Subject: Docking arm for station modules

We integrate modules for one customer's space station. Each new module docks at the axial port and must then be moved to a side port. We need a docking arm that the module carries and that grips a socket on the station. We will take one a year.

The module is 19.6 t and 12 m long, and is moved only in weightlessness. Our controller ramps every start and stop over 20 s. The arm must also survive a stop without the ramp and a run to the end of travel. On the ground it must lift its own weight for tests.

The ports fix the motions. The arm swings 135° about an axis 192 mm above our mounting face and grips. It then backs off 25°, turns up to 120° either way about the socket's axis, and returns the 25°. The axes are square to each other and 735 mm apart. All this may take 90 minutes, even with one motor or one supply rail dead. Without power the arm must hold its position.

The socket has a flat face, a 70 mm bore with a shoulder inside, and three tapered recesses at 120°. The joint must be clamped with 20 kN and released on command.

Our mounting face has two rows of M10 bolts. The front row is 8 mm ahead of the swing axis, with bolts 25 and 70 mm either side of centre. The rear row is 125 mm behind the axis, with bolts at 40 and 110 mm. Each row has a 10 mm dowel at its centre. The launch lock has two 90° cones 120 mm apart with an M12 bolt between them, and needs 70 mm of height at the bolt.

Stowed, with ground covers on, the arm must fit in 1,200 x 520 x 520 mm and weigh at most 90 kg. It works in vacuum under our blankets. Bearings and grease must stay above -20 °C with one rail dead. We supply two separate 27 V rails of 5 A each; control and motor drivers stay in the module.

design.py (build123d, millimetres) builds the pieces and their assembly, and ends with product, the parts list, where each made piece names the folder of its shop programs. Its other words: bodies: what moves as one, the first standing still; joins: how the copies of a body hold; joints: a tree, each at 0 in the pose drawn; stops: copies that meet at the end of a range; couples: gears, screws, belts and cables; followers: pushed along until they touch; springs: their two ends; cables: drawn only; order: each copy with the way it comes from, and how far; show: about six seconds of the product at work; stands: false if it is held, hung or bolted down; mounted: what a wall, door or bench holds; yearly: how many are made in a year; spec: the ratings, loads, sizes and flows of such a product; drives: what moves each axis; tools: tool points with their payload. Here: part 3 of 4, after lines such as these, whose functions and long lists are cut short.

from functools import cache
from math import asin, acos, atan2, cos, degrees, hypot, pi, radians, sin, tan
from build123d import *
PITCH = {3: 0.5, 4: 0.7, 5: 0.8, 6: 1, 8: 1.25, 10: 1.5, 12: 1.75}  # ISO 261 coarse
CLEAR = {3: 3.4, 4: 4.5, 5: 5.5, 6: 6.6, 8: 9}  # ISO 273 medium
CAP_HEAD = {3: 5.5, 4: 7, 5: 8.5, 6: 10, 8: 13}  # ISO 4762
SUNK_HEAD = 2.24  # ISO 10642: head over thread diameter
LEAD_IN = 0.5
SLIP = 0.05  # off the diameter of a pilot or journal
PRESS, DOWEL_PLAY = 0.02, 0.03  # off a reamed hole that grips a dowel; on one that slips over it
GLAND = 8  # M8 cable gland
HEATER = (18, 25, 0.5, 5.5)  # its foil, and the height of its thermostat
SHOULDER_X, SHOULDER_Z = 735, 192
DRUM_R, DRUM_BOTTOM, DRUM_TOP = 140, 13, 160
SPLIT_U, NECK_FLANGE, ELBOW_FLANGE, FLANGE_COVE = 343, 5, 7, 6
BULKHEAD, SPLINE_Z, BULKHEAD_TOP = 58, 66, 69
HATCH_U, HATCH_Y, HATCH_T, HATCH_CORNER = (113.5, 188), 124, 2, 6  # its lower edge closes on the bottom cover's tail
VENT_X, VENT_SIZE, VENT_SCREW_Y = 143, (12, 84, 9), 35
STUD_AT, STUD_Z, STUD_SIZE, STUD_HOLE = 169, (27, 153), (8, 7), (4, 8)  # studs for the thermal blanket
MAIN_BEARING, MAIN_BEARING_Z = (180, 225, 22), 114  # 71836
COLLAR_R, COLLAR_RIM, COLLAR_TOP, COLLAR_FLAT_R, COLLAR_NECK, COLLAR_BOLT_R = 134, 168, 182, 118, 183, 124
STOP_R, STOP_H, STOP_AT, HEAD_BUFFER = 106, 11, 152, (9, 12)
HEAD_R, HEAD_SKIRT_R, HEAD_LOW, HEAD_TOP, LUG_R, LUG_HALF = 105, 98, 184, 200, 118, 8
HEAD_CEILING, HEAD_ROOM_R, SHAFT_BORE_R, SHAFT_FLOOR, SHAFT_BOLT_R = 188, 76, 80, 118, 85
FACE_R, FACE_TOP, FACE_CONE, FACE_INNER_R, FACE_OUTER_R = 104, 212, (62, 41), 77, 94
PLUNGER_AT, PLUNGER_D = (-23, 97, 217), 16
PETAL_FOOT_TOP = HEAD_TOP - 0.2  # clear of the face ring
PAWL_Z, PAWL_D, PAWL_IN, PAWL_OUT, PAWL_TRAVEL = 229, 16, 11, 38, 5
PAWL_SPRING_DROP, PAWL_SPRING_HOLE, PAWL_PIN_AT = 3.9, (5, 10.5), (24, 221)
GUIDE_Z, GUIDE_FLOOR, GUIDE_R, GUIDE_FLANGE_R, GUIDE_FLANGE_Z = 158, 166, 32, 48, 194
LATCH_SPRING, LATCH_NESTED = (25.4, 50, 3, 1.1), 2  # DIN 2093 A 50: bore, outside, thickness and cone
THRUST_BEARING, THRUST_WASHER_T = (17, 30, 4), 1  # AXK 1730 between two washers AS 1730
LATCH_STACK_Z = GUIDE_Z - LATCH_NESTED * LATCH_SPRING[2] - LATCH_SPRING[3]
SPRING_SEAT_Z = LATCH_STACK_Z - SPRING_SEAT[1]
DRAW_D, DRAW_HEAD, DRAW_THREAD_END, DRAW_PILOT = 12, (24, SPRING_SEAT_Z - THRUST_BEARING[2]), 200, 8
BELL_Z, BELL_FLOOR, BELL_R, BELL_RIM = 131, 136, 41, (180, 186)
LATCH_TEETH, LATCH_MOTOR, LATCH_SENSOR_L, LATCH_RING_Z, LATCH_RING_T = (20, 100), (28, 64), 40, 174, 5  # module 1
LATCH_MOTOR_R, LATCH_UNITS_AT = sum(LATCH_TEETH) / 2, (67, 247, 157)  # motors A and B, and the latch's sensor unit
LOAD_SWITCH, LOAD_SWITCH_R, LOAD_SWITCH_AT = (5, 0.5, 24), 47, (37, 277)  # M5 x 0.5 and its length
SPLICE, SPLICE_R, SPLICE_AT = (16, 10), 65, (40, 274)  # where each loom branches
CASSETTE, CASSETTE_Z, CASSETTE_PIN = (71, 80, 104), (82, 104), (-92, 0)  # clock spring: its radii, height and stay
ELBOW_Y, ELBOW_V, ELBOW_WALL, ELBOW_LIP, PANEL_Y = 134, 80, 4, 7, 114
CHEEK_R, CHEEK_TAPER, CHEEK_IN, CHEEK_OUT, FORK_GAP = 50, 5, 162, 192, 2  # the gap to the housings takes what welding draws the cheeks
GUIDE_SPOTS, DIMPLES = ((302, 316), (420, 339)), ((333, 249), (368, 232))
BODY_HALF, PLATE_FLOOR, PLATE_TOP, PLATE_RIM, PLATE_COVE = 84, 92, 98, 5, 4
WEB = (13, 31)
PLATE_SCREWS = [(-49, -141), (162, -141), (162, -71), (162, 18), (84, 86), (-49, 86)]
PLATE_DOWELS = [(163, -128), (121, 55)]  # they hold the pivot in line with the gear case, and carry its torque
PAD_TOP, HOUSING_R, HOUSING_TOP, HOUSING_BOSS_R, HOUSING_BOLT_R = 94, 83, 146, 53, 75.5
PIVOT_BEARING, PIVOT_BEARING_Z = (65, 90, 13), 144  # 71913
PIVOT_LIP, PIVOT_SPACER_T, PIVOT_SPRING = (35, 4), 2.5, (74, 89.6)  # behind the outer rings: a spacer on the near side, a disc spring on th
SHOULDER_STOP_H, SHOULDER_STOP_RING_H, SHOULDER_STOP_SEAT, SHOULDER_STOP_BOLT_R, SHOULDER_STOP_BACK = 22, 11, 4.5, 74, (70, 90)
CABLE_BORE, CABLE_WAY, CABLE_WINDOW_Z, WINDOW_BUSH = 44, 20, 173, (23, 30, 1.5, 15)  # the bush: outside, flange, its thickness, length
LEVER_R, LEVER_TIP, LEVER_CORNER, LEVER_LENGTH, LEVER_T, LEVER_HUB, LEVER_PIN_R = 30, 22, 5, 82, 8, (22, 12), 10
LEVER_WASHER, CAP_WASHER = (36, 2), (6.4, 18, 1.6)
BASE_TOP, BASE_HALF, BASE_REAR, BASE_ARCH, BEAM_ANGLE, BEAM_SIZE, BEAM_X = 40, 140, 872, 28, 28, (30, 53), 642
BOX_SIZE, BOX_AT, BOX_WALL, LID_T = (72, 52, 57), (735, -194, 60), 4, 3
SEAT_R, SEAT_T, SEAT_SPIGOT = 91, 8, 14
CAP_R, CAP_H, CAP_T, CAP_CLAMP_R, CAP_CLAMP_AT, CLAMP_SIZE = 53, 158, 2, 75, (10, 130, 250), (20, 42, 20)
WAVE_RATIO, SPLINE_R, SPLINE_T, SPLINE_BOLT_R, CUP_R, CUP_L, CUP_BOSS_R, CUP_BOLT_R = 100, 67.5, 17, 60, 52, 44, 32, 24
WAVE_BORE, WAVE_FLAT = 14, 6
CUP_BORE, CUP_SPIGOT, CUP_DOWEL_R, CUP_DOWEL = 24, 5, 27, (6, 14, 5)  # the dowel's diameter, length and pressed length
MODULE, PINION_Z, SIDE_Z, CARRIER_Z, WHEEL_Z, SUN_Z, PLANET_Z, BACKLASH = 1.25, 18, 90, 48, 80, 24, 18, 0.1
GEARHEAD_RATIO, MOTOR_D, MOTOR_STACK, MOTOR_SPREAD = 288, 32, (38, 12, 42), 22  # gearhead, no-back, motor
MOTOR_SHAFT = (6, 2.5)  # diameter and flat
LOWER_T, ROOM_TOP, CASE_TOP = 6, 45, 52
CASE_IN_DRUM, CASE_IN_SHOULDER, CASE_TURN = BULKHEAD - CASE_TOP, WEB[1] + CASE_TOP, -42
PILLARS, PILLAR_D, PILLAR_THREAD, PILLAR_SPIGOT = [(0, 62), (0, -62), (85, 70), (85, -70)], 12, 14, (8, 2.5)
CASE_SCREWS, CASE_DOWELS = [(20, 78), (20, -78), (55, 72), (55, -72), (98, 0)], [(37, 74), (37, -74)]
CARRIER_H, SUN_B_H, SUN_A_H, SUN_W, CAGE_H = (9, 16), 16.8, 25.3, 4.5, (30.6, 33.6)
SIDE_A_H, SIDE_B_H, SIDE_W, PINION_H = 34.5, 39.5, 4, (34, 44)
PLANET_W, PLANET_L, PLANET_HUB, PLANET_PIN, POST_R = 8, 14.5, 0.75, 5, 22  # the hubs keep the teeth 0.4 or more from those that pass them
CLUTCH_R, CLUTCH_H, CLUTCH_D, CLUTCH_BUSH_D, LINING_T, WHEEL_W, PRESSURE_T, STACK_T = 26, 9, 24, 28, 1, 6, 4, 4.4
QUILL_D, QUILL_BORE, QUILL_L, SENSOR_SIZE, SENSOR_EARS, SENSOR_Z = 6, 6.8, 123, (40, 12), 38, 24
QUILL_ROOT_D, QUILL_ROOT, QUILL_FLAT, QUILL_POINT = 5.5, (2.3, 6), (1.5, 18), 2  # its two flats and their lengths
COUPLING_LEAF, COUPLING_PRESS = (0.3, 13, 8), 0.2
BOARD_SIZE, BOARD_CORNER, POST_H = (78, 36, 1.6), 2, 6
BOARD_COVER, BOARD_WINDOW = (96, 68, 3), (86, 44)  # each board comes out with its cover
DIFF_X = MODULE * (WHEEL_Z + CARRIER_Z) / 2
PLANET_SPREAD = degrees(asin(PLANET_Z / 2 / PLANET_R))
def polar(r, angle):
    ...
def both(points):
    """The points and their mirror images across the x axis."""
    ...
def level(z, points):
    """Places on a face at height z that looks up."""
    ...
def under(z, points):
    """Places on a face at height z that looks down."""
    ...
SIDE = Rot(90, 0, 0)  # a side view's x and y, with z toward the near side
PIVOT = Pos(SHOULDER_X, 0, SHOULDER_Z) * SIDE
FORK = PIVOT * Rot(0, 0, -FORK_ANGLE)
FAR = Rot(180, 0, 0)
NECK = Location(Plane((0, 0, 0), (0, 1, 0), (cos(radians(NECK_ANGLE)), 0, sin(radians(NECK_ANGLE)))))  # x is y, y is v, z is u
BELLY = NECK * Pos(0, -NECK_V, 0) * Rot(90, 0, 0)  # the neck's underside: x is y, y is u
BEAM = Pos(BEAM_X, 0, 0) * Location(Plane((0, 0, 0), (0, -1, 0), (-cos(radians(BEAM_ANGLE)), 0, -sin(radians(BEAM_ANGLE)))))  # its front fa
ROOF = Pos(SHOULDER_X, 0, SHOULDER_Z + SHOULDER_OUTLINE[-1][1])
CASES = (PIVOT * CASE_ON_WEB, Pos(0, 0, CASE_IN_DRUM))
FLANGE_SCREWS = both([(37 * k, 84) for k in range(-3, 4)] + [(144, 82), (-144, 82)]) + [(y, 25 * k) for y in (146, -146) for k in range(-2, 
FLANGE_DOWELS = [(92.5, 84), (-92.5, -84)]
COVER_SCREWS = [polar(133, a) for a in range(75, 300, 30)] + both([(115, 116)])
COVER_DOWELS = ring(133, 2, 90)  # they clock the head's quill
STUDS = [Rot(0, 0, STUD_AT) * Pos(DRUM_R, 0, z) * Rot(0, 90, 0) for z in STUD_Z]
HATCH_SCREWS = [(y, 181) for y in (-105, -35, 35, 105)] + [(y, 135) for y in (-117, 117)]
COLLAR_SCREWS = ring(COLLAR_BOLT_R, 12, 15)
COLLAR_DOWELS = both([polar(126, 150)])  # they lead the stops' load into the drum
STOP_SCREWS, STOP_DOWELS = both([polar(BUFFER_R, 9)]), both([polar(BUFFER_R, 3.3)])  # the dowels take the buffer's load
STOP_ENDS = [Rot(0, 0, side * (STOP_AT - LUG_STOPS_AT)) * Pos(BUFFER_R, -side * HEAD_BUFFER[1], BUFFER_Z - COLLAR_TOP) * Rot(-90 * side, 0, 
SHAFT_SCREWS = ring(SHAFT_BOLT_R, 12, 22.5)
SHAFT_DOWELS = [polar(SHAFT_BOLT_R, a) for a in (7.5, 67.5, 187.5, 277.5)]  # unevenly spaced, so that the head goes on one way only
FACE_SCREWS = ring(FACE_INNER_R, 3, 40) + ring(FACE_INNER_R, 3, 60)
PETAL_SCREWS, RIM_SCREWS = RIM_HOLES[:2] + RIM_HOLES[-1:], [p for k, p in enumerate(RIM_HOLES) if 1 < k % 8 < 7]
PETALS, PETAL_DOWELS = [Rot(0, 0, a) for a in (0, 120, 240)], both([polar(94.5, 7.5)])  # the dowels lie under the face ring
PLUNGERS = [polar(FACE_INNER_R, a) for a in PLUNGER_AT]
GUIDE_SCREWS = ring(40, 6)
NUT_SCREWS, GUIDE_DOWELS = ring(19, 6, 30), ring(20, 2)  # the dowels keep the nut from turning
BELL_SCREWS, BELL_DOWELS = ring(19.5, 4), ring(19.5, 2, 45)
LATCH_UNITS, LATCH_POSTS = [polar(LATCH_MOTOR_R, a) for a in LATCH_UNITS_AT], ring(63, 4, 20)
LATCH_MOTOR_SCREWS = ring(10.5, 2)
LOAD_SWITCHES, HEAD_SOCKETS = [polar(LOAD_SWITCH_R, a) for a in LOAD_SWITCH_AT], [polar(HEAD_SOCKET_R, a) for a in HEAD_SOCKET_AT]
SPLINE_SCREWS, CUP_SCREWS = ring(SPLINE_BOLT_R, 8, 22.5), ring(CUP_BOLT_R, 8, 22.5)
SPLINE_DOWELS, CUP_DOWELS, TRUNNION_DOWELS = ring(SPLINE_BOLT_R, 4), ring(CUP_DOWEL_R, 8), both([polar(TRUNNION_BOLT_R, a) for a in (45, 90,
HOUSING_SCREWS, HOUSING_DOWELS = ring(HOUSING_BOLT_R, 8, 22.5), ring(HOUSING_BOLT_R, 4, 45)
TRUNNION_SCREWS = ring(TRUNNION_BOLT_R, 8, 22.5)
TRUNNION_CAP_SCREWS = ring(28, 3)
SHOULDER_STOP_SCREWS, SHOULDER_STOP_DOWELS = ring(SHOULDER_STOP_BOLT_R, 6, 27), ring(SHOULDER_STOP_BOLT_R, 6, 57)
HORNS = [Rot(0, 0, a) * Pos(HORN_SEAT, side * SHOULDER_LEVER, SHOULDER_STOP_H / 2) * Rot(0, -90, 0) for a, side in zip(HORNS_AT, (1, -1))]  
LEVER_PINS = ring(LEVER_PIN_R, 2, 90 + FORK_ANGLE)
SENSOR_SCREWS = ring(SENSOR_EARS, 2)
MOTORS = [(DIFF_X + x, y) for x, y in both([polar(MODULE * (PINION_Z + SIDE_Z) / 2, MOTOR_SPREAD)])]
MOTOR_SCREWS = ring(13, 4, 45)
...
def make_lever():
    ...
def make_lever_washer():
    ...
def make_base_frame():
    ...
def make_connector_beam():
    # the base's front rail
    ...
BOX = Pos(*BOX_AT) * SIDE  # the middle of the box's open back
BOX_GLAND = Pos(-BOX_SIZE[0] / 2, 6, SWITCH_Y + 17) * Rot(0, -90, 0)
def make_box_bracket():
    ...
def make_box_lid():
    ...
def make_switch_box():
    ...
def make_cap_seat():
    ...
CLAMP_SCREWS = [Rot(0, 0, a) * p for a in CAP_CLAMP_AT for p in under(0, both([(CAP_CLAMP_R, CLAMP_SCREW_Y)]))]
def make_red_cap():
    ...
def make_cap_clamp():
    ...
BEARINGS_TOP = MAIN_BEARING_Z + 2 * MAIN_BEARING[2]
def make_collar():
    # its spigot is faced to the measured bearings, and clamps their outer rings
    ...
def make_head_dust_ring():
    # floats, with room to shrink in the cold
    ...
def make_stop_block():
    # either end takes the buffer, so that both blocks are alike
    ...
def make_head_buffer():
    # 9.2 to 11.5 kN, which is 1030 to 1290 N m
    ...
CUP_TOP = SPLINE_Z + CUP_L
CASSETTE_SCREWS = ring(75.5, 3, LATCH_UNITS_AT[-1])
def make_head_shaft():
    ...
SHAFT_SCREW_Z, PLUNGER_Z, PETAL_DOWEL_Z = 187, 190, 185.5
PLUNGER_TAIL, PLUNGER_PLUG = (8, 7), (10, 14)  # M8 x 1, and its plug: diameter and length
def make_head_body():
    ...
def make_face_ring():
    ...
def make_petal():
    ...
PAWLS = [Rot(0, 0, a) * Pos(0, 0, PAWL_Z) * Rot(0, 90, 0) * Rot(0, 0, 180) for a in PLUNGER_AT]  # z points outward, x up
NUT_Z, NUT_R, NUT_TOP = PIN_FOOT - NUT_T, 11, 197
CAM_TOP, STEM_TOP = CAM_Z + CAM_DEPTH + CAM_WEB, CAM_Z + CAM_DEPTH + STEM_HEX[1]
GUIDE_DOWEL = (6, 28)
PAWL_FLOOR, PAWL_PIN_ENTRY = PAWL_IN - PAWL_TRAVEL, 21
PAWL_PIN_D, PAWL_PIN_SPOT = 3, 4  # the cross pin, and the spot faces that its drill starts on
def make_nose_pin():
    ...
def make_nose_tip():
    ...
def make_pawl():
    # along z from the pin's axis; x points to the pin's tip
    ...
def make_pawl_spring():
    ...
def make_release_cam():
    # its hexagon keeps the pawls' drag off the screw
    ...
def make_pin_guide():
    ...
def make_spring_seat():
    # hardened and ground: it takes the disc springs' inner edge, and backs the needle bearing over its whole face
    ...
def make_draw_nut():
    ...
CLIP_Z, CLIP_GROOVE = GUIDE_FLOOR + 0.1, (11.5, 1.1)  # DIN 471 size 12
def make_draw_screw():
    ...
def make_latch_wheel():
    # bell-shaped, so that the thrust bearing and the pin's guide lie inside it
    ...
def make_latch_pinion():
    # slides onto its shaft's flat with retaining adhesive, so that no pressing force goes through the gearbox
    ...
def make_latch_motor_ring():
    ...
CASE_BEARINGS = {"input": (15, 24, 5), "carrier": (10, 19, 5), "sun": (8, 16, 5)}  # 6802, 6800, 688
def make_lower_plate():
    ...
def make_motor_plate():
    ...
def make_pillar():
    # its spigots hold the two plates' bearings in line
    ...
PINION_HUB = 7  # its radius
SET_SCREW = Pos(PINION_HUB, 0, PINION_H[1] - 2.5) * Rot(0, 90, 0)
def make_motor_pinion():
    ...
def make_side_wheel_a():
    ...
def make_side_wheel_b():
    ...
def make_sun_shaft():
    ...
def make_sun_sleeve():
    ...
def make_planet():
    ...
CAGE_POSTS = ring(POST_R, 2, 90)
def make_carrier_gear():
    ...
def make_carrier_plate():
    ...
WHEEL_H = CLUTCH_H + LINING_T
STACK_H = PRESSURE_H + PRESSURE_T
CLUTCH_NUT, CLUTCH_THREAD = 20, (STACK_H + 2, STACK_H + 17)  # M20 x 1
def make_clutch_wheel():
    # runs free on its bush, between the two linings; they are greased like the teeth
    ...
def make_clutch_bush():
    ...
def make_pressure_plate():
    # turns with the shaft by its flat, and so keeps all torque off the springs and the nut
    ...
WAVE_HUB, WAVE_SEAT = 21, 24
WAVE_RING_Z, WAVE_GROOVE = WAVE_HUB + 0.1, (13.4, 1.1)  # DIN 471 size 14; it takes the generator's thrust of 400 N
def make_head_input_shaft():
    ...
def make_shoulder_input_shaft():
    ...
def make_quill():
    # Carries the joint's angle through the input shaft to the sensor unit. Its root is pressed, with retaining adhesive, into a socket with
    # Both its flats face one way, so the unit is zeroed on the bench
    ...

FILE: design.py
def make_board_cover():
    length, width, thickness = BOARD_COVER
    with BuildPart() as cover:
        with BuildSketch():
            RectangleRounded(length, width, HATCH_CORNER)
        extrude(amount=-thickness)
        with Locations(*BOARD_SCREWS):
            Cylinder(3.5, POST_H, align=UP)
        tapped(level(POST_H, BOARD_SCREWS), 3, POST_H - 0.5)
        countersunk(under(-thickness, BOARD_COVER_SCREWS), 4, thickness)
    return cover.part


def make_filter_board():
    with BuildPart() as board:
        with BuildSketch():
            RectangleRounded(*BOARD_SIZE[:2], BOARD_CORNER)
        extrude(amount=BOARD_SIZE[2])
        holes(level(BOARD_SIZE[2], BOARD_SCREWS), 3.2, BOARD_SIZE[2])
    return board.part


# ---- Bought parts
def hexagon(across, z, height, mode=Mode.ADD, corner=0):
    with BuildSketch(Plane.XY.offset(z)) as sketch:
        RegularPolygon(across / 2, 6, major_radius=False)
        if corner:
            fillet(sketch.vertices(), corner)
    extrude(sketch.sketch, height, mode=mode)


KEY = {3: 2.5, 4: 3, 5: 4, 6: 5, 8: 6}


@cache
def cap_screw(size, length):
    with BuildPart() as screw:
        revolve(section([(0, -length), (size / 2, -length, 0.12 * size), (size / 2, 0), (CAP_HEAD[size] / 2, 0), (CAP_HEAD[size] / 2, size, 0.1 * size), (0, size)]), Axis.Z)
        hexagon(KEY[size], size, -0.55 * size, Mode.SUBTRACT)
    return screw.part


@cache
def sunk_screw(size, length):
    with BuildPart() as screw:
        revolve(section([(0, -length), (size / 2, -length, 0.1 * size), (size / 2, (1 - SUNK_HEAD) * size / 2), (SUNK_HEAD * size / 2, 0), (0, 0)]), Axis.Z)
        hexagon(0.625 * size, 0, -0.44 * size, Mode.SUBTRACT)
    return screw.part


@cache
def set_screw(size, length):
    with BuildPart() as screw:
        revolve(section([(0, -length), (size / 2, -length, 0.12 * size), (size / 2, 0), (0, 0)]), Axis.Z)
        hexagon(size / 2, 0, -size / 2, Mode.SUBTRACT)
    return screw.part


@cache
def dowel(diameter, length):
    with BuildPart() as pin:
        revolve(tube(0, diameter / 2, 0, length, 0.1 * diameter), Axis.Z)
    return pin.part


@cache
def plain_ring(bore, outside, height):
    with BuildPart() as part:
        revolve(tube(bore / 2, outside / 2, 0, height), Axis.Z)
    return part.part


def ball_track(bore, outside, width, play=0):
    with BuildSketch(Plane.XZ) as track:
        with Locations(((bore + outside) / 4, width / 2)):
            Circle(0.14 * (outside - bore) + play)
    return track.sketch

@cache
def inner_ring(bore, outside, width):
    with BuildPart() as part:
        revolve(tube(bore / 2, bore / 2 + 0.16 * (outside - bore), 0, width, 0.2), Axis.Z)
        revolve(ball_track(bore, outside, width, 0.01), Axis.Z, mode=Mode.SUBTRACT)
    return part.part


@cache
def outer_ring(bore, outside, width):
    """With its row of balls as one ring."""
    with BuildPart() as part:
        revolve(tube(outside / 2 - 0.16 * (outside - bore), outside / 2, 0, width, 0.2), Axis.Z)
        revolve(ball_track(bore, outside, width), Axis.Z)
    return part.part


def make_circular_spline():
    with BuildPart() as spline:
        revolve(tube(CUP_R, SPLINE_R, 0, SPLINE_T), Axis.Z)
        holes(level(SPLINE_T, SPLINE_SCREWS), CLEAR[6], SPLINE_T)
        holes(level(SPLINE_T, SPLINE_DOWELS), 6 + DOWEL_PLAY, SPLINE_T)
    return spline.part


def make_flexspline():
    with BuildPart() as cup:
        revolve(section([(CUP_R - 1.1, 1), (CUP_R - 0.1, 1), (CUP_R - 0.1, CUP_L - 3, 2), (CUP_BOSS_R, CUP_L - 3), (CUP_BOSS_R, CUP_L), (CUP_BORE / 2, CUP_L), (CUP_BORE / 2, CUP_L - 14), (CUP_BOSS_R, CUP_L - 14),
                         (CUP_BOSS_R, CUP_L - 4), (CUP_R - 1.1, CUP_L - 4, 1.5)]), Axis.Z)
        holes(level(CUP_L, CUP_SCREWS), 8, 14)
        holes(level(CUP_L, CUP_DOWELS), CUP_DOWEL[0] + DOWEL_PLAY, 14)  # right through the boss, for the reamer
    return cup.part


def make_wave_generator():
    with BuildPart() as wave:
        revolve(section([(0, 0.1), (16, 0.1), (16, 2), (CUP_R - 1.2, 2), (CUP_R - 1.2, SPLINE_T), (16, SPLINE_T), (16, WAVE_HUB), (0, WAVE_HUB)]), Axis.Z)
        flatted_bore(WAVE_BORE, WAVE_FLAT, 0, WAVE_HUB)
    return wave.part


def retaining_ring(groove):
    with BuildPart() as clip:
        revolve(tube(groove / 2, groove / 2 + 2.1, 0, 1).rotate(Axis.Z, 10), Axis.Z, 340)
    return clip.part


def make_gearhead():
    with BuildPart() as head:
        revolve(section([(3.05, -2), (8, -2), (8, 0), (MOTOR_D / 2, 0), (MOTOR_D / 2, MOTOR_STACK[0], 0.5), (0, MOTOR_STACK[0]), (0, 8), (3.05, 8)]), Axis.Z)
        holes(under(0, MOTOR_SCREWS), 3, 7)
    return head.part


def make_gearhead_shaft():
    low = PINION_H[0] - CASE_TOP
    with BuildPart() as shaft:
        revolve(tube(0, MOTOR_SHAFT[0] / 2, low, 7.9), Axis.Z)
        flat(MOTOR_SHAFT[1], low, -4)
    return shaft.part


def make_no_back():
    with BuildPart() as coupling:
        revolve(tube(0, MOTOR_D / 2 - 1, MOTOR_STACK[0], sum(MOTOR_STACK[:2])), Axis.Z)
    return coupling.part


def make_motor():
    with BuildPart() as motor:
        revolve(tube(0, MOTOR_D / 2, sum(MOTOR_STACK[:2]), sum(MOTOR_STACK), 1), Axis.Z)
    return motor.part


@cache
def latch_unit(length):
    """The case of a latch motor or of the latch's sensor unit: they have the same flange."""
    with BuildPart() as case:
        revolve(section([(0, -length), (LATCH_MOTOR[0] / 2, -length, 1), (LATCH_MOTOR[0] / 2, 0), (4, 0), (4, 2), (3.05, 2), (3.05, -6), (0, -6)]), Axis.Z)
        holes(level(0, LATCH_MOTOR_SCREWS), 3, 7)
    return case.part


def make_latch_motor_shaft():
    top = BELL_RIM[1] - LATCH_RING_Z
    with BuildPart() as shaft:
        revolve(tube(0, MOTOR_SHAFT[0] / 2, -5.9, top), Axis.Z)
        flat(MOTOR_SHAFT[1], BELL_RIM[0] - LATCH_RING_Z, top)
    return shaft.part


def make_load_switch():
    # its ball lies under the latch wheel's rim, which rises as the disc springs give
    size, _, length = LOAD_SWITCH
    with BuildPart() as switch:
        revolve(section([(0, -length), (size / 2, -length, 0.3), (size / 2, -1), (1, -1), (1, 0, 0.6), (0, 0)]), Axis.Z)
    return switch.part


def make_load_switch_nut():
    with BuildPart() as nut:
        hexagon(7, 0, -2.7)
        holes(at(0), LOAD_SWITCH[0], 2.7)
    return nut.part


ROTOR_R, LEAF_X = 8, QUILL_FLAT[0] - COUPLING_PRESS


def make_sensor_case():
    with BuildPart() as case:
        with BuildSketch():
            SlotOverall(2 * SENSOR_EARS + 10, 16)
        extrude(amount=3)
        Cylinder(SENSOR_SIZE[0] / 2, SENSOR_SIZE[1], align=UP)
        holes(level(SENSOR_SIZE[1], [(0, 0)]), 2 * ROTOR_R + 0.1, SENSOR_SIZE[1])
        revolve(tube(0, 15.1, 3.95, 8.05), Axis.Z, mode=Mode.SUBTRACT)
        countersunk(level(3, SENSOR_SCREWS), 3, 3)
    return case.part


def make_coupling_spring():
    # a leaf across the quill's flat: 70 N, and no lost motion up to 0.18 N m
    with BuildPart() as leaf:
        with Locations((LEAF_X, 0, 1)):
            Box(*COUPLING_LEAF, align=(Align.MIN, Align.CENTER, Align.MIN))
    return leaf.part


def make_sensor_rotor():
    bore = (QUILL_D + SLIP) / 2
    with BuildPart() as rotor:
        revolve(tube(bore, ROTOR_R, 0.5, SENSOR_SIZE[1], 0.3), Axis.Z)
        revolve(tube(bore, 15, 4, 8), Axis.Z)
        add(make_coupling_spring(), mode=Mode.SUBTRACT)
        with Locations((0, 0, 1)):
            Box(4, COUPLING_LEAF[1] - 3, COUPLING_LEAF[2], align=(Align.MIN, Align.CENTER, Align.MIN), mode=Mode.SUBTRACT)
    return rotor.part


def make_heater():
    with BuildPart() as heater:
        Box(*HEATER[:3], align=UP)
        Cylinder(6, HEATER[3], align=UP)
    return heater.part


SOCKET_NECK, SOCKET_BACK, PLUG_MOUTH, PLUG_OUTLET, PLUG_END = 14, CUP_TOP - 2 - SHAFT_FLOOR, 7, 25, 33  # from the head shaft's floor


def make_head_socket():
    with BuildPart() as socket:
        revolve(tube(0, 7.5, SOCKET_BACK - 10, SOCKET_BACK), Axis.Z)
        revolve(tube(0, 6, SOCKET_BACK - 1, SOCKET_NECK, LEAD_IN), Axis.Z)
    return socket.part


def make_head_plug():
    with BuildPart() as plug:
        revolve(section([(6, PLUG_MOUTH), (7.5, PLUG_MOUTH), (7.5, PLUG_END, 2), (0, PLUG_END), (0, SOCKET_NECK), (6, SOCKET_NECK)]), Axis.Z)
    return plug.part


def make_cassette_case():
    with BuildPart() as case:
        revolve(tube(CASSETTE[1] + 0.1, CASSETTE[2], *CASSETTE_Z), Axis.Z)
        revolve(tube(0, CASSETTE[1] + 3.1, CASSETTE_Z[0] + 1.95, CASSETTE_Z[1] - 1.95), Axis.Z, mode=Mode.SUBTRACT)
        holes(under(CASSETTE_Z[0], [CASSETTE_PIN]), 8.1, 8)
        with Locations((*CASSETTE_PIN, CASSETTE_Z[0])):
            Cone(7, 4, 3, align=UP, mode=Mode.SUBTRACT)
    return case.part


def make_cassette_hub():
    with BuildPart() as hub:
        revolve(tube(*CASSETTE[:2], CASSETTE_Z[0], CUP_TOP - 2), Axis.Z)
        revolve(tube(CASSETTE[0], CASSETTE[1] + 3, CASSETTE_Z[0] + 2, CASSETTE_Z[1] - 2), Axis.Z)
        holes(level(CUP_TOP - 2, CASSETTE_SCREWS), 3, 9)
    return hub.part


def make_clutch_nut():
    with BuildPart() as nut:
        hexagon(30, 0, 10)
        holes(level(10, [(0, 0)]), CLUTCH_NUT, 10)
    return nut.part


def make_plunger():
    tail, low = PLUNGER_TAIL[0] / 2, PLUNGER_Z - PLUNGER_TAIL[1]
    with BuildPart() as plunger:
        revolve(section([(0, low), (tail, low, LEAD_IN), (tail, PLUNGER_Z), (PLUNGER_D / 2, PLUNGER_Z, 1), (PLUNGER_D / 2, FACE_TOP - 0.5), (5, FACE_TOP - 0.5), (5, FACE_TOP + 1.5, 1.5),
                         (0, FACE_TOP + 1.5)]), Axis.Z)
    return plunger.part


PLUNGER_PLUG_TOP = PLUNGER_Z - 2


def make_plunger_plug():
    with BuildPart() as plug:
        revolve(tube(0, PLUNGER_PLUG[0] / 2, PLUNGER_PLUG_TOP - PLUNGER_PLUG[1], PLUNGER_PLUG_TOP, LEAD_IN), Axis.Z)
        holes(at(PLUNGER_Z), *PLUNGER_TAIL)
    return plug.part


def make_splice():
    with BuildPart() as block:
        revolve(tube(0, SPLICE[0] / 2, 0, SPLICE[1], LEAD_IN), Axis.Z)
    return block.part


def make_latch_stack():
    # the outer edge bears under the guide's wall, the inner one on the spring seat
    bore, outside, thickness, cone = LATCH_SPRING
    nested = LATCH_NESTED * thickness
    with BuildPart() as stack:
        revolve(section([(bore / 2, 0), (bore / 2 + 0.5, 0), (outside / 2, cone), (outside / 2, cone + nested), (outside / 2 - 0.5, cone + nested), (bore / 2, nested)]), Axis.Z)
    return stack.part


def make_connector():
    with BuildPart() as plug:
        with BuildSketch():
            RectangleRounded(PLUG_FLANGE, PLUG_FLANGE, 3)
        extrude(amount=2.5)
        revolve(section([(0, -10), (PLUG_D / 2, -10), (PLUG_D / 2, PLUG_H, LEAD_IN), (9, PLUG_H), (9, 6), (0, 6)]), Axis.Z)
        holes(level(2.5, PLUG_SCREWS), CLEAR[3], 2.5)
    return plug.part


def make_window_bush():
    outside, flange, thickness, length = WINDOW_BUSH
    bore, r = CABLE_WAY / 2, outside / 2 + PRESS
    with BuildPart() as bush:
        revolve(outline([(bore, -thickness, 1), (flange / 2, -thickness), (flange / 2, 0), (r, 0), (r, length, 0.4), (bore, length, 1)], Plane.XZ), Axis.Z)
    return bush.part


def make_blanket_stud():
    diameter, height = STUD_SIZE
    with BuildPart() as stud:
        revolve(section([(0, -6), (2, -6, LEAD_IN), (2, 0), (2, height - 3), (diameter / 2 - 1, height - 2), (diameter / 2 - 1, height, 0.8), (0, height)]), Axis.Z)
        hexagon(diameter - 1, 0, 2)
    return stud.part


def make_gland():
    with BuildPart() as gland:
        revolve(section([(2.5, -5), (GLAND / 2, -5, LEAD_IN), (GLAND / 2, 0), (5, 0), (5, 12, 1.5), (2.5, 12)]), Axis.Z)
        hexagon(11, 0, 8)
        holes(level(8, [(0, 0)]), 5, 8)
    return gland.part


SWITCH = BOX * Pos(0, BOX_SIZE[2] / 2 - BOX_WALL, SWITCH_Y) * Rot(-90, 0, 0)  # the inside of the box's roof; z is up
SWITCH_NECK, SWITCH_RISE = 16, SHOULDER_Z - LEVER_LENGTH - SWITCH.position.Z


def make_switch_case():
    with BuildPart() as case:
        Box(30, 16, 18, align=DOWN)
        Cylinder(6, SWITCH_NECK, align=UP)
        holes(level(SWITCH_NECK, [(0, 0)]), 7.1, SWITCH_NECK + 14)
    return case.part


def make_switch_plunger():
    with BuildPart() as plunger:
        revolve(outline([(0, -11), (3.5, -11), (3.5, SWITCH_RISE, 3.4), (0, SWITCH_RISE)], Plane.XZ), Axis.Z)
    return plunger.part


def make_switch_nut():
    with BuildPart() as nut:
        hexagon(18, 0, 6)
        holes(level(6, [(0, 0)]), 12, 6)
    return nut.part


# ---- How the teeth stand to each other
def meshing(angle, count, toward, other):
    """The angle of a wheel with other teeth that lies toward that direction from one with count teeth."""
    return toward + 180 + 180 / other + (toward - angle) * count / other


def train(sun_b):
    lower = meshing(sun_b, SUN_Z, CARRIER_TURN + PLANET_SPREAD, PLANET_Z)
    upper = meshing(lower, PLANET_Z, CARRIER_TURN - 90, PLANET_Z)
    return lower, upper, meshing(upper, PLANET_Z, CARRIER_TURN - PLANET_SPREAD + 180, SUN_Z)


CARRIER_TURN = meshing(0, WHEEL_Z, 0, CARRIER_Z)
SUN_TURN = train(0)[2] / 2  # both suns, and so both side wheels, stand alike
LOWER_TURN, UPPER_TURN, _ = train(SUN_TURN)
DIFF = Pos(DIFF_X, 0, 0)
CARRIER, SUNS = DIFF * Rot(0, 0, CARRIER_TURN), DIFF * Rot(0, 0, SUN_TURN)
PLANETS = [CARRIER * Pos(x, y, SUN_B_H - PLANET_HUB + PLANET_L * (k % 2)) * Rot(0, 0, (UPPER_TURN if k % 2 else LOWER_TURN) - CARRIER_TURN) * Rot(180 * (k % 2), 0, 0) for k, (x, y) in enumerate(PLANET_PINS)]
SHAFTS = [Pos(x, y, 0) * Rot(0, 0, meshing(SUN_TURN, SIDE_Z, side * MOTOR_SPREAD, PINION_Z)) for (x, y), side in zip(MOTORS, (1, -1))]
PINIONS = [SHAFTS[0], SHAFTS[1] * Pos(0, 0, sum(PINION_H)) * FAR]
LATCH_SHAFTS = [Pos(x, y, 0) * Rot(0, 0, meshing(0, LATCH_TEETH[1], angle, LATCH_TEETH[0])) for (x, y), angle in zip(LATCH_UNITS, LATCH_UNITS_AT)]

HERE = Location()
WAVES = (PIVOT * Pos(0, 0, PAD_TOP), Pos(0, 0, SPLINE_Z))
GENERATORS = (WAVES[0] * Rot(0, 0, CASE_TURN), WAVES[1])
CUPS = (FORK * Pos(0, 0, PAD_TOP), WAVES[1])
SENSORS = (CASES[0] * Pos(0, 0, CASE_IN_SHOULDER - SENSOR_Z), Pos(0, 0, SHAFT_FLOOR))
ROTORS = (FORK * Pos(0, 0, SENSOR_Z) * FAR, SENSORS[1])
QUILLS = (FORK * Pos(0, 0, SPIGOT_END) * FAR, Pos(0, 0, CASE_IN_DRUM))
PIVOTS, FORKS = (PIVOT, PIVOT * FAR), (FORK, FORK * FAR)
SHOULDER_STOP = PIVOTS[1] * Pos(0, 0, HOUSING_TOP)
WINDOW = FORKS[1] * CABLE_WINDOW * Pos(0, 0, ((CABLE_BORE / 2) ** 2 - (WINDOW_BUSH[1] / 2) ** 2) ** 0.5)  # the bush's flange lies in the bore
BOARDS = moved(PIVOT, BOARDS_IN_SHOULDER) + BOARDS_IN_NECK
HEAD_HEATER_R, HEAD_HEATER_AT = 55, (354, 316)
HEATERS = (moved(PIVOT, under(WEB[0], [(132, -120), (120, -25)])) + under(BULKHEAD, both([(10, 106)]))
           + [Rot(0, 0, a) * p for a in HEAD_HEATER_AT for p in under(LATCH_RING_Z, [(HEAD_HEATER_R, 0)])])  # a pair in the shoulder, the drum and the head
PLUGS = moved(PIVOT, under(-PLATE_FLOOR, SUPPLY_PLUGS)) + [ROOF * Pos(0, 0, SEAT_T + SEAT_SPIGOT)]
CAP = ROOF * Pos(0, 0, SEAT_T)
CLAMPS = [CAP * Rot(0, 0, a) * Pos(CAP_CLAMP_R, 0, CAP_T) for a in CAP_CLAMP_AT]
STOPS = [Rot(0, 0, side * STOP_AT) * Pos(0, 0, COLLAR_TOP) for side in (1, -1)]
HEAD_BUFFERS, SHOULDER_BUFFERS = [stop * end for stop, end in zip(STOPS, STOP_ENDS)], moved(SHOULDER_STOP, HORNS)
LEVER = PIVOT * Pos(0, 0, LEVER_Z)
LEVER_FACE = LEVER * Pos(0, 0, LEVER_HUB[1] + LEVER_T)
ELBOW_GUIDES = [SIDE * Pos(x, z, side * (ELBOW_Y - ELBOW_WALL)) * Rot(0, 0, way) * Rot(90 + 90 * side, 0, 0) for side in (1, -1) for (x, z), way in zip(GUIDE_SPOTS, (25, -5))]
MAIN_BEARINGS = level(MAIN_BEARING_Z, [(0, 0)]) + level(MAIN_BEARING_Z + MAIN_BEARING[2], [(0, 0)])


def each(frames, places, part):
    """A copy of the part at each of the places, in each of the frames."""
    return [frame * place * part for frame in frames for place in places]


def at(z):
    return level(z, [(0, 0)])


if __name__ == "__main__":
    bearing = CASE_BEARINGS
    assembly = Compound(children=[
        HERE * make_base_frame(),  # Base frame-1
        BEAM * make_connector_beam(),  # Connector beam-1
        PIVOT * make_shoulder_body(),  # Shoulder body-1
        PIVOT * make_near_side_plate(),  # Near side plate-1
        PIVOT * make_far_side_plate(),  # Far side plate-1
        PIVOT * make_pivot_housing(),  # Pivot housing-1
        PIVOTS[1] * make_far_pivot_housing(),  # Far pivot housing-1
        SHOULDER_STOP * make_shoulder_stop(),  # Shoulder stop-1
        *each(SHOULDER_BUFFERS, [HERE], make_shoulder_buffer()),  # Shoulder buffer
        *each(PIVOTS, at(PIVOT_BEARING_Z), outer_ring(*PIVOT_BEARING)),  # Pivot bearing outer
        *each(PIVOTS, at(PIVOT_BEARING_Z), inner_ring(*PIVOT_BEARING)),  # Pivot bearing inner
        PIVOT * make_pivot_spacer(),  # Pivot spacer-1
        PIVOTS[1] * Pos(0, 0, PIVOT_SEAT_Z) * plain_ring(*PIVOT_SPRING, PIVOT_SPACER_T),  # Pivot spring-1
        *each(PIVOTS, [HERE], make_pivot_dust_ring()),  # Pivot dust ring
        FORK * make_drive_trunnion(),  # Drive trunnion-1
        FORK * FAR * make_cable_trunnion(),  # Cable trunnion-1
        WINDOW * make_window_bush(),  # Window bush-1
        FORKS[1] * Pos(0, 0, LEVER_Z) * make_trunnion_cap(),  # Trunnion cap-1
        LEVER * make_lever(),  # Lever-1
        LEVER_FACE * make_lever_washer(),  # Lever washer-1
        HERE * make_box_bracket(),  # Box bracket-1
        BOX * make_box_lid(),  # Box lid-1
        BOX * make_switch_box(),  # Switch box-1
        SWITCH * make_switch_case(),  # Stow switch-1
        SWITCH * make_switch_plunger(),  # Stow plunger-1
        SWITCH * Pos(0, 0, BOX_WALL) * make_switch_nut(),  # Switch nut-1
        *each([BOX * BOX_GLAND, Pos(SHOULDER_X + LEAD_HOLE[0], LEAD_HOLE[1], BASE_ARCH) * FAR], [HERE], make_gland()),  # Cable gland
        ROOF * make_cap_seat(),  # Cap seat-1
        CAP * make_red_cap(),  # Red cap-1
        *each(CLAMPS, [HERE], make_cap_clamp()),  # Cap clamp
        *each(PLUGS, [HERE], make_connector()),  # Connector
        *each(BOARDS, at(POST_H), make_filter_board()),  # Filter board
        *each(BOARDS, [HERE], make_board_cover()),  # Board cover
        *each(HEATERS, [HERE], make_heater()),  # Heater
        FORK * make_near_cheek(),  # Near cheek-1
        FORK * make_far_cheek(),  # Far cheek-1
        *each(FORKS, [HERE], make_cheek_skin()),  # Cheek skin
        FORK * make_fork_channel(),  # Fork channel-1
        SIDE * make_near_elbow_side(),  # Near elbow side-1
        SIDE * make_far_elbow_side(),  # Far elbow side-1
        SIDE * make_top_panel(),  # Top panel-1
        SIDE * make_bottom_panel(),  # Bottom panel-1
        NECK * Pos(0, 0, SPLIT_U) * make_elbow_collar(),  # Elbow collar-1
        *each(ELBOW_GUIDES, [HERE], make_cable_guide()),  # Cable guide
        HERE * make_drum(),  # Drum-1
        HERE * make_bearing_liner(),  # Bearing liner-1
        *each(STUDS, [HERE], make_blanket_stud()),  # Blanket stud
        HERE * make_bottom_cover(),  # Bottom cover-1
        BELLY * make_hatch(),  # Hatch-1
        Pos(VENT_X, 0, DRUM_TOP) * make_vent_cover(),  # Vent cover-1
        HERE * make_collar(),  # Collar-1
        HERE * make_head_dust_ring(),  # Head dust ring-1
        *each(STOPS, [HERE], make_stop_block()),  # Stop block
        *each(HEAD_BUFFERS, [HERE], make_head_buffer()),  # Head buffer
        *each(MAIN_BEARINGS, [HERE], outer_ring(*MAIN_BEARING)),  # Head bearing outer
        *each(MAIN_BEARINGS, [HERE], inner_ring(*MAIN_BEARING)),  # Head bearing inner
        HERE * make_cassette_case(),  # Clock spring case-1
        HERE * make_cassette_hub(),  # Clock spring hub-1
        HERE * make_head_shaft(),  # Head shaft-1
        *each([HERE], level(SHAFT_FLOOR, HEAD_SOCKETS), make_head_socket()),  # Head socket
        *each([HERE], level(SHAFT_FLOOR, HEAD_SOCKETS), make_switch_nut()),  # Socket nut
        *each([HERE], level(SHAFT_FLOOR, HEAD_SOCKETS), make_head_plug()),  # Head plug
        HERE * make_head_body(),  # Head body-1
        HERE * make_face_ring(),  # Face ring-1
        *each(PETALS, [HERE], make_petal()),  # Petal
        *each([HERE], level(0, PLUNGERS), make_plunger()),  # Contact plunger
        *each([HERE], level(0, PLUNGERS), make_plunger_plug()),  # Plunger plug
        *each([HERE], under(LATCH_RING_Z, [polar(SPLICE_R, a) for a in SPLICE_AT]), make_splice()),  # Splice block
        HERE * make_pin_guide(),  # Pin guide-1
        HERE * make_nose_pin(),  # Nose pin-1
        HERE * make_nose_tip(),  # Nose tip-1
        *each(PAWLS, [HERE], make_pawl()),  # Pawl
        *each(PAWLS, [Pos(-PAWL_SPRING_DROP, 0, PAWL_FLOOR)], make_pawl_spring()),  # Pawl spring
        *each(PAWLS, [Pos(PAWL_PIN_AT[1] - PAWL_Z, 20, PAWL_PIN_AT[0]) * Rot(90, 0, 0)], dowel(PAWL_PIN_D, 40)),  # Pawl pin
        HERE * make_draw_nut(),  # Draw nut-1
        HERE * make_draw_screw(),  # Draw screw-1
        HERE * make_release_cam(),  # Release cam-1
        Pos(0, 0, CLIP_Z) * retaining_ring(CLIP_GROOVE[0]),  # Draw clip-1
        Pos(0, 0, LATCH_STACK_Z) * make_latch_stack(),  # Latch spring stack-1
        HERE * make_spring_seat(),  # Spring seat-1
        Pos(0, 0, DRAW_HEAD[1]) * plain_ring(*THRUST_BEARING[:2], THRUST_BEARING[2] - THRUST_WASHER_T),  # Thrust bearing race-1
        Pos(0, 0, SPRING_SEAT_Z - THRUST_WASHER_T) * plain_ring(*THRUST_BEARING[:2], THRUST_WASHER_T),  # Thrust bearing seat-1
        HERE * make_latch_wheel(),  # Latch wheel-1
        *each(LATCH_SHAFTS, [HERE], make_latch_pinion()),  # Latch pinion
        HERE * make_latch_motor_ring(),  # Latch motor ring-1
        *each([HERE], level(LATCH_RING_Z, LATCH_UNITS[:2]), latch_unit(LATCH_MOTOR[1])),  # Latch motor
        *each(LATCH_SHAFTS[:2], at(LATCH_RING_Z), make_latch_motor_shaft()),  # Latch motor shaft
        Pos(*LATCH_UNITS[2], LATCH_RING_Z) * latch_unit(LATCH_SENSOR_L),  # Latch sensor-1
        LATCH_SHAFTS[2] * Pos(0, 0, LATCH_RING_Z) * make_latch_motor_shaft(),  # Latch sensor shaft-1
        *each([HERE], level(BELL_RIM[0], LOAD_SWITCHES), make_load_switch()),  # Load switch
        *each([HERE], level(LATCH_RING_Z, LOAD_SWITCHES), make_load_switch_nut()),  # Load switch nut
        *each(WAVES, [HERE], make_circular_spline()),  # Circular spline
        *each(CUPS, [HERE], make_flexspline()),  # Flexspline
        *each(GENERATORS, [HERE], make_wave_generator()),  # Wave generator
        *each(GENERATORS, at(WAVE_RING_Z), retaining_ring(WAVE_GROOVE[0])),  # Generator clip
        *each(SENSORS, [HERE], make_sensor_case()),  # Sensor unit
        *each(ROTORS, [HERE], make_sensor_rotor()),  # Sensor rotor
        *each(ROTORS, [HERE], make_coupling_spring()),  # Coupling spring
        *each(QUILLS, [HERE], make_quill()),  # Quill
        CASES[0] * make_shoulder_input_shaft(),  # Shoulder input shaft-1
        CASES[1] * make_head_input_shaft(),  # Head input shaft-1
        *each(CASES, [HERE], make_lower_plate()),  # Lower plate
        *each(CASES, [HERE], make_motor_plate()),  # Motor plate
        *each(CASES, level(0, PILLARS), make_pillar()),  # Pillar
        *each(CASES, level(CASE_TOP, MOTORS), make_motor()),  # Joint motor
        *each(CASES, level(CASE_TOP, MOTORS), make_no_back()),  # No-back coupling
        *each(CASES, level(CASE_TOP, MOTORS), make_gearhead()),  # Gearhead
        *each(CASES, [p * Pos(0, 0, CASE_TOP) for p in SHAFTS], make_gearhead_shaft()),  # Gearhead shaft
        *each(CASES, PINIONS, make_motor_pinion()),  # Motor pinion
        *each(CASES, [SUNS], make_side_wheel_a()),  # Side wheel A
        *each(CASES, [SUNS], make_side_wheel_b()),  # Side wheel B
        *each(CASES, [SUNS], make_sun_sleeve()),  # Sun sleeve
        *each(CASES, [SUNS], make_sun_shaft()),  # Sun shaft
        *each(CASES, PLANETS, make_planet()),  # Planet
        *each(CASES, moved(CARRIER, level(CARRIER_H[0] + 0.3, PLANET_PINS)), dowel(PLANET_PIN, 24)),  # Planet pin
        *each(CASES, [CARRIER], make_carrier_gear()),  # Carrier gear
        *each(CASES, [CARRIER], make_carrier_plate()),  # Carrier plate
        *each(CASES, [HERE], make_clutch_wheel()),  # Clutch wheel
        *each(CASES, [HERE], make_clutch_bush()),  # Clutch bush

        *each(CASES, at(CLUTCH_H) + at(WHEEL_H + WHEEL_W), plain_ring(CLUTCH_D + 0.2, 2 * CLUTCH_R, LINING_T)),  # Clutch lining
        *each(CASES, [HERE], make_pressure_plate()),  # Pressure plate
        *each(CASES, at(STACK_H), plain_ring(CLUTCH_NUT + 0.4, 40, STACK_T)),  # Clutch spring stack
        *each(CASES, at(STACK_H + STACK_T), make_clutch_nut()),  # Clutch nut
        *each(CASES, at(1) + at(ROOM_TOP), outer_ring(*bearing["input"])),  # Input bearing outer
        *each(CASES, at(1) + at(ROOM_TOP), inner_ring(*bearing["input"])),  # Input bearing inner
        *each(CASES, moved(DIFF, at(1)), outer_ring(*bearing["carrier"])),  # Carrier bearing outer
        *each(CASES, moved(DIFF, at(1)), inner_ring(*bearing["carrier"])),  # Carrier bearing inner
        *each(CASES, moved(DIFF, at(ROOM_TOP)), outer_ring(*bearing["sun"])),  # Sun bearing outer
        *each(CASES, moved(DIFF, at(ROOM_TOP)), inner_ring(*bearing["sun"])),  # Sun bearing inner
        *each(CASES, under(0, PILLARS) + level(CASE_TOP, PILLARS), sunk_screw(5, 16)),  # Pillar screw
        *each(CASES, [m * p for m in level(0, MOTORS) for p in under(ROOM_TOP, MOTOR_SCREWS)], sunk_screw(3, 12)),  # Motor screw
        *each(CASES, [p * SET_SCREW * Pos(0, 0, MOTOR_SHAFT[1] + 4 - PINION_HUB) for p in PINIONS], set_screw(3, 4)),  # Pinion set screw
        *each(CASES, moved(CARRIER, level(CAGE_H[1], CAGE_POSTS)), sunk_screw(4, 25)),  # Carrier screw
        *each(CASES, level(ROOM_TOP, CASE_DOWELS), dowel(5, 16)),  # Case dowel
        *each(CASES[:1], level(CASE_TOP + WEB[1] - WEB[0], CASE_SCREWS), cap_screw(6, 25)),  # Web screw
        *each([HERE], level(BULKHEAD_TOP, CASE_SCREWS), cap_screw(6, 18)),  # Bulkhead screw
        *each(WAVES, level(SPLINE_T, SPLINE_SCREWS), cap_screw(6, 25)),  # Spline screw
        *each(WAVES, level(-7.5, SPLINE_DOWELS), dowel(6, 14)),  # Spline dowel
        *each(CUPS, level(CUP_L + CUP_DOWEL[2] - CUP_DOWEL[1], CUP_DOWELS), dowel(*CUP_DOWEL[:2])),  # Flexspline dowel
        *each(FORKS, level(CHEEK_OUT - 9, TRUNNION_DOWELS), dowel(6, 14)),  # Trunnion dowel
        *each([SHOULDER_STOP], level(-10, SHOULDER_STOP_DOWELS), dowel(8, 20)),  # Shoulder stop dowel
        *each([SHOULDER_STOP], level(SHOULDER_STOP_SEAT, SHOULDER_STOP_SCREWS), cap_screw(6, 16)),  # Shoulder stop screw
        *each(PIVOTS[1:], level(BODY_HALF, HOUSING_DOWELS), dowel(8, 20)),  # Housing dowel
        *each([HERE], level(DRUM_TOP - 10, COLLAR_DOWELS), dowel(8, 18)),  # Collar dowel
        *each([HERE], level(BEARINGS_TOP - 10, SHAFT_DOWELS), dowel(6, 20)),  # Head dowel
        *each(PETALS, level(PETAL_DOWEL_Z, PETAL_DOWELS), dowel(6, 14)),  # Petal dowel
        *each([HERE], level(GUIDE_Z + 0.5, GUIDE_DOWELS), dowel(*GUIDE_DOWEL)),  # Guide dowel
        *each([HERE], level(BELL_Z + 0.5, BELL_DOWELS), dowel(4, 10)),  # Latch wheel dowel
        *each([ON_AXIS], level(BASE_TOP - 6, BASE_DOWELS), dowel(8, 16)),  # Base dowel
        *each([HERE], level(DRUM_BOTTOM - 4, COVER_DOWELS), dowel(5, 12)),  # Cover dowel
        *each(SENSORS, level(3, SENSOR_SCREWS), sunk_screw(3, 8)),  # Sensor screw
        *each(BOARDS, level(POST_H + BOARD_SIZE[2], BOARD_SCREWS), cap_screw(3, 6)),  # Board screw
        *each(BOARDS, under(-BOARD_COVER[2], BOARD_COVER_SCREWS), sunk_screw(4, 10)),  # Board cover screw
        *each([PIVOT], level(BODY_HALF - 9, PLATE_DOWELS) + under(9 - BODY_HALF, PLATE_DOWELS), dowel(8, 14)),  # Side plate dowel
        *each(STOPS, level(-13, STOP_DOWELS), dowel(8, 20)),  # Stop dowel
        *each(PLUGS, level(2.5, PLUG_SCREWS), cap_screw(3, 8)),  # Connector screw
        *each([ON_AXIS], under(BASE_ARCH, BASE_SCREWS), cap_screw(8, 22)),  # Base screw
        *each([BEAM], level(0, BEAM_SCREWS), cap_screw(6, 40)),  # Beam screw
        *each([PIVOT], level(PLATE_FLOOR, PLATE_SCREWS) + under(-PLATE_FLOOR, PLATE_SCREWS), cap_screw(6, 20)),  # Side plate screw
        *each(PIVOTS, under(BODY_HALF, HOUSING_SCREWS), sunk_screw(6, 20)),  # Housing screw
        *each(FORKS, level(TRUNNION_TOP - 6, TRUNNION_SCREWS), cap_screw(6, 12)),  # Trunnion screw
        *each([FORK], level(TRUNNION_END + 29, CUP_SCREWS), cap_screw(8, 40)),  # Trunnion bolt
        *each(FORKS[1:], level(LEVER_Z + TRUNNION_CAP[1], TRUNNION_CAP_SCREWS), cap_screw(3, 6)),  # Trunnion cap screw
        *each([FORK], level(LEVER_Z - 7, LEVER_PINS), dowel(4, 28)),  # Lever pin
        LEVER_FACE * Pos(0, 0, LEVER_WASHER[1]) * cap_screw(6, 35),  # Lever screw-1
        *each([HERE], under(BASE_ARCH, BRACKET_SCREWS), cap_screw(5, 20)),  # Bracket screw
        *each([BOX], level(0, LID_SCREWS), cap_screw(4, 10)),  # Lid screw
        *each([BOX], under(-LID_T, BOX_SCREWS), cap_screw(3, 10)),  # Box screw
        *each([ROOF], level(8, SEAT_SCREWS), cap_screw(5, 16)),  # Seat screw
        *each([CAP], CLAMP_SCREWS, sunk_screw(3, 8)),  # Clamp screw
        *each(CLAMPS, at(CLAMP_SIZE[2]), plain_ring(*CAP_WASHER)),  # Cap washer
        *each(CLAMPS, at(CLAMP_SIZE[2] + CAP_WASHER[2]), cap_screw(6, 30)),  # Cap screw
        *each([SIDE], level(ELBOW_Y, GUIDE_SPOTS) + under(-ELBOW_Y, GUIDE_SPOTS), sunk_screw(5, 16)),  # Cable guide screw
        *each([NECK], under(SPLIT_U - NECK_FLANGE, FLANGE_SCREWS), cap_screw(5, 12)),  # Flange screw
        *each([NECK], level(SPLIT_U - NECK_FLANGE, FLANGE_DOWELS), dowel(6, 12)),  # Flange dowel
        *each([HERE], under(0, COVER_SCREWS), sunk_screw(4, 20)),  # Cover screw
        *each([BELLY], level(HATCH_T, HATCH_SCREWS), cap_screw(4, 8)),  # Hatch screw
        *each([HERE], level(DRUM_TOP + VENT_SIZE[2] - 4, both([(VENT_X, VENT_SCREW_Y)])), cap_screw(4, 12)),  # Vent screw
        *each([HERE], level(COLLAR_RIM - 2, COLLAR_SCREWS), cap_screw(6, 16)),  # Collar screw
        *each(STOPS, level(STOP_H - 4.5, STOP_SCREWS), cap_screw(4, 14)),  # Stop screw
        Pos(*CASSETTE_PIN, BULKHEAD + 1) * dowel(8, 30),  # Clock spring stay-1
        *each([HERE], level(SHAFT_FLOOR, CASSETTE_SCREWS), cap_screw(3, 16)),  # Clock spring screw
        *each([HERE], level(SHAFT_FLOOR, CUP_SCREWS), sunk_screw(8, 20)),  # Flexspline screw
        *each([HERE], level(SHAFT_SCREW_Z, SHAFT_SCREWS), cap_screw(5, 40)),  # Head screw
        *each([HERE], level(FACE_TOP - 7, FACE_SCREWS), cap_screw(6, 12)),  # Face screw
        *each([HERE], level(FACE_TOP - 5, RIM_SCREWS), cap_screw(4, 20)),  # Rim screw
        *each(PETALS, level(PETAL_FOOT_TOP, PETAL_SCREWS), cap_screw(4, 14)),  # Petal screw
        *each([HERE], level(HEAD_TOP, GUIDE_SCREWS), sunk_screw(5, 12)),  # Pin guide screw
        *each([HERE], under(NUT_Z + 4.5, NUT_SCREWS), cap_screw(4, 12)),  # Draw nut screw
        *each([HERE], under(BELL_Z, BELL_SCREWS), sunk_screw(4, 10)),  # Latch wheel screw
        Pos(0, 0, CAM_TOP) * plain_ring(4.3, 12, 1),  # Cam washer-1
        Pos(0, 0, CAM_TOP + 1) * cap_screw(4, 12),  # Cam screw-1
        *each([HERE], under(LATCH_RING_Z, LATCH_POSTS), cap_screw(4, 22)),  # Motor ring screw
        *each(level(0, LATCH_UNITS), level(LATCH_RING_Z + LATCH_RING_T, LATCH_MOTOR_SCREWS), sunk_screw(3, 10)),  # Latch motor screw
    ])


# ---- The product
def names(piece, first, last=None):
    """Copies first to last of a piece, or the first so many."""
    return [f"{piece}-{k}" for k in (range(first, last + 1) if last else range(1, first + 1))]


def of_case(k, *pieces):
    """The copies in gear case k, of pieces given with their number in a case."""
    return [name for piece, count in pieces for name in names(piece, k * count + 1, (k + 1) * count)]


def made(material, finish, *pieces, **more):
    return {name: {"folder": name.lower().replace(" ", "_"), "material": material, "finish": finish, **more} for name in pieces}


def standard(name, *pieces, finish="stainless steel"):
    return {piece: {"bought": name, "finish": finish} for piece in pieces}


def unit(name, grams, finish="steel", material="steel", **more):
    return {"bought": name, "grams": grams, "finish": finish, "material": material, **more}


def threads(places, size, depth, male=False, pitch=None):
    return [{"male": male, "d": size, "pitch": pitch or PITCH[size], "from": spot(p), "to": spot(p, 0, 0, -depth)} for p in places]


def spot(frame, x=0, y=0, z=0):
    return [round(c, 4) for c in (frame * Pos(x, y, z)).position]


def way(frame, x=0, y=0, z=1):
    return [round(c, 9) for c in (frame * Pos(x, y, z)).position - frame.position]


ALUMINIUM, STRONG_ALUMINIUM, TITANIUM, STAINLESS, HARD_STAINLESS = "aluminium 6061-T6", "aluminium 7075-T6", "titanium grade 2", "stainless steel 304", "stainless steel 420"
GEAR_STEEL, BRONZE = "alloy steel 42CrMo4", "phosphor bronze"  # the steel comes quenched and tempered; teeth and threads run in vacuum grease
GEAR_MOTOR = f"brushed DC gear motor 27 V 20 W 6000 rpm with no-back brake and planetary gearbox {GEARHEAD_RATIO}:1, vacuum rated"
LATCH_GEAR_MOTOR = "brushed DC gear motor 27 V 20 W 9000 rpm with planetary gearbox 288:1 for 6 N m, and two-way freewheel at its ball-bearing output, vacuum rated"
LATCH_SENSOR = "multi-turn sensor unit, 40 turns: worm gear, cam limit switches and dual potentiometer 5 kOhm, settable zero"
WAVE_GEAR = "strain wave gear set, size 40, 100:1, 345 N m rated"
SENSOR = "sensor unit: dual potentiometer 5 kOhm with cam limit switches, settable zero, hollow shaft with sprung push-on coupling"
CLOCK_SPRING = "clock-spring cable cassette, bore 142, 36 ways, 2 A, 300 degrees"
THRUST_NEEDLES = "needle thrust bearing AXK 1730 with two washers AS 1730, 17 x 30 x 4, 39 kN static"
STOW_SWITCH = "plunger limit switch 28 V 1 A, M12 x 1 panel mount"

PIECES = {
    **made(STRONG_ALUMINIUM, "#a39783 anodised aluminium", "Drum", "Bottom cover"),
    **made(STRONG_ALUMINIUM, "aluminium", "Shoulder stop"),
    **made(ALUMINIUM, "aluminium", "Base frame", "Connector beam", "Near side plate", "Far side plate", "Pivot housing", "Far pivot housing", "Box bracket", "Cap seat", "Cap clamp", "Vent cover",
           "Lower plate", "Motor plate", "Pillar", "Latch motor ring"),
    **made("aluminium 3003-H14", "aluminium", "Shoulder buffer", "Head buffer"),
    **made(ALUMINIUM, "#26262a paint", "Shoulder body"),
    **made(ALUMINIUM, "#3b3735 paint", "Switch box", "Box lid"),
    **made("aluminium 5052-H32", "#a39783 anodised aluminium", "Hatch"),
    **made("aluminium 5052-H32", "#26262a anodised aluminium", "Trunnion cap"),
    **made(ALUMINIUM, "#a39783 anodised aluminium", "Board cover"),
    **made("aluminium 5052-H32", "#b3181c paint", "Red cap"),
    **made(TITANIUM, "#57514a titanium", "Near cheek", "Far cheek", "Cheek skin", "Fork channel", "Elbow collar", "Petal"),
    **made(TITANIUM, "#9c958b titanium", "Near elbow side", "Far elbow side", "Top panel", "Bottom panel", "Head shaft", "Head body", "Collar", "Bearing liner"),
    **made(TITANIUM, "#d5d7e0 titanium", "Face ring"),
    **made(STAINLESS, "stainless steel", "Lever", "Stop block", "Quill", "Pivot spacer"),
    **made(HARD_STAINLESS, "stainless steel", "Nose pin", "Nose tip", "Spring seat"),
    **made(HARD_STAINLESS, "#55555a steel", "Pawl", "Release cam"),
    **made(HARD_STAINLESS, "blackened steel", "Drive trunnion", "Cable trunnion"),
    **made(GEAR_STEEL, "blackened steel", "Motor pinion", "Side wheel A", "Side wheel B", "Sun sleeve", "Sun shaft", "Planet", "Carrier gear", "Clutch wheel", "Pressure plate",
           "Shoulder input shaft", "Head input shaft", "Latch wheel", "Latch pinion", "Draw screw"),
    **made(BRONZE, "bronze", "Draw nut", "Carrier plate", "Clutch bush"),
    **made(BRONZE, "#9a8a5a bronze", "Lever washer"),
    **made(BRONZE, "#3a3128 bronze", "Pin guide"),
    **made("PTFE", "white plastic", "Pivot dust ring", "Head dust ring", "Cable guide"),
    **made("stainless steel 304", "stainless steel", "Pawl spring"),
    **made("FR4", "green", "Filter board"),
    "Joint motor": unit(GEAR_MOTOR, 170, "black paint"),
    "No-back coupling": unit(GEAR_MOTOR, 55, "brass"),
    "Gearhead": unit(GEAR_MOTOR, 190, threads=threads(under(0, MOTOR_SCREWS), 3, 7)),
    "Gearhead shaft": unit(GEAR_MOTOR, 6),
    "Latch motor": unit(LATCH_GEAR_MOTOR, 230, "black paint", threads=threads(level(0, LATCH_MOTOR_SCREWS), 3, 7)),
    "Latch motor shaft": unit(LATCH_GEAR_MOTOR, 4),
    "Latch sensor": unit(LATCH_SENSOR, 70, "blue paint", "aluminium", threads=threads(level(0, LATCH_MOTOR_SCREWS), 3, 7)),
    "Latch sensor shaft": unit(LATCH_SENSOR, 4),
    "Load switch": unit("precision ball plunger switch 28 V, M5 x 0.5, repeats to 0.01", 3, threads=threads(at(-1), LOAD_SWITCH[0], LOAD_SWITCH[2] - 1, True, LOAD_SWITCH[1])),
    "Load switch nut": unit("lock nut M5 x 0.5, 7 across flats", 0.5, threads=threads(at(0), LOAD_SWITCH[0], 2.7, False, LOAD_SWITCH[1])),
    "Heater": unit("polyimide foil heater 27 V 10 W with thermostat and cut-out at 60 C", 5, "#b5762c plastic", "polyimide"),
    "Head socket": unit("keyed circular socket M12 x 1, 17 gold contacts, rear mount", 16, "brass", "brass", threads=threads(at(SOCKET_NECK), 12, SOCKET_NECK, True, 1)),
    "Head plug": unit("keyed circular plug M12 x 1, 17 gold contacts, side outlet", 18, "brass", "brass", threads=threads(at(SOCKET_NECK), 12, SOCKET_NECK - PLUG_MOUTH, False, 1)),
    "Circular spline": unit(WAVE_GEAR, 730),
    "Flexspline": unit(WAVE_GEAR, 390, threads=threads(level(CUP_L, CUP_SCREWS), 8, 14)),
    "Wave generator": unit(WAVE_GEAR, 580),
    "Sensor unit": unit(SENSOR, 55, "blue paint", "aluminium"),
    "Sensor rotor": unit(SENSOR, 7),
    "Coupling spring": unit(SENSOR, 0.3, material="spring steel", flexible=True),
    "Clock spring case": unit(CLOCK_SPRING, 330, "#b5762c plastic", "PEEK"),
    "Clock spring hub": unit(CLOCK_SPRING, 140, "#b5762c plastic", "PEEK", threads=threads(level(CUP_TOP - 2, CASSETTE_SCREWS), 3, 9)),
    "Stow switch": unit(STOW_SWITCH, 30, "brass", "brass", threads=threads(at(SWITCH_NECK), 12, SWITCH_NECK, True, 1)),
    "Stow plunger": unit(STOW_SWITCH, 5),
    "Contact plunger": unit("sealed plunger switch 28 V 1 A, M16 x 1, with M8 x 1 socket", 27, "blackened steel",
                            threads=threads(at(FACE_TOP - 0.5), PLUNGER_D, 20, True, 1) + threads(at(PLUNGER_Z), *PLUNGER_TAIL, True, 1)),
    "Plunger plug": unit("keyed circular plug M8 x 1, 3 gold contacts", 5, "brass", "brass", threads=threads(at(PLUNGER_PLUG_TOP), PLUNGER_TAIL[0], PLUNGER_TAIL[1] - 2, False, 1)),
    "Splice block": unit("potted splice block for 12 wires, 16 x 10", 4, "#b5762c plastic", "PEEK"),
    "Cable gland": unit("cable gland M8 x 1.25 with FKM grommet, for 3 to 5 mm", 6, "brass", "brass", threads=threads(at(0), GLAND, 5, True)),
    "Connector": unit("keyed circular connector, shell 14, 37 contacts, 5 A", 24, "#8f8348 paint", "aluminium"),
    "Pivot bearing outer": unit("angular contact ball bearing 71913, 65 x 90 x 13, stainless", 130),
    "Pivot bearing inner": unit("angular contact ball bearing 71913, 65 x 90 x 13, stainless", 75),
    "Head bearing outer": unit("thin-section angular contact ball bearing 71836, 180 x 225 x 22, stainless", 1150),
    "Head bearing inner": unit("thin-section angular contact ball bearing 71836, 180 x 225 x 22, stainless", 700),
    "Thrust bearing race": unit(THRUST_NEEDLES, 8),
    "Thrust bearing seat": unit(THRUST_NEEDLES, 4),
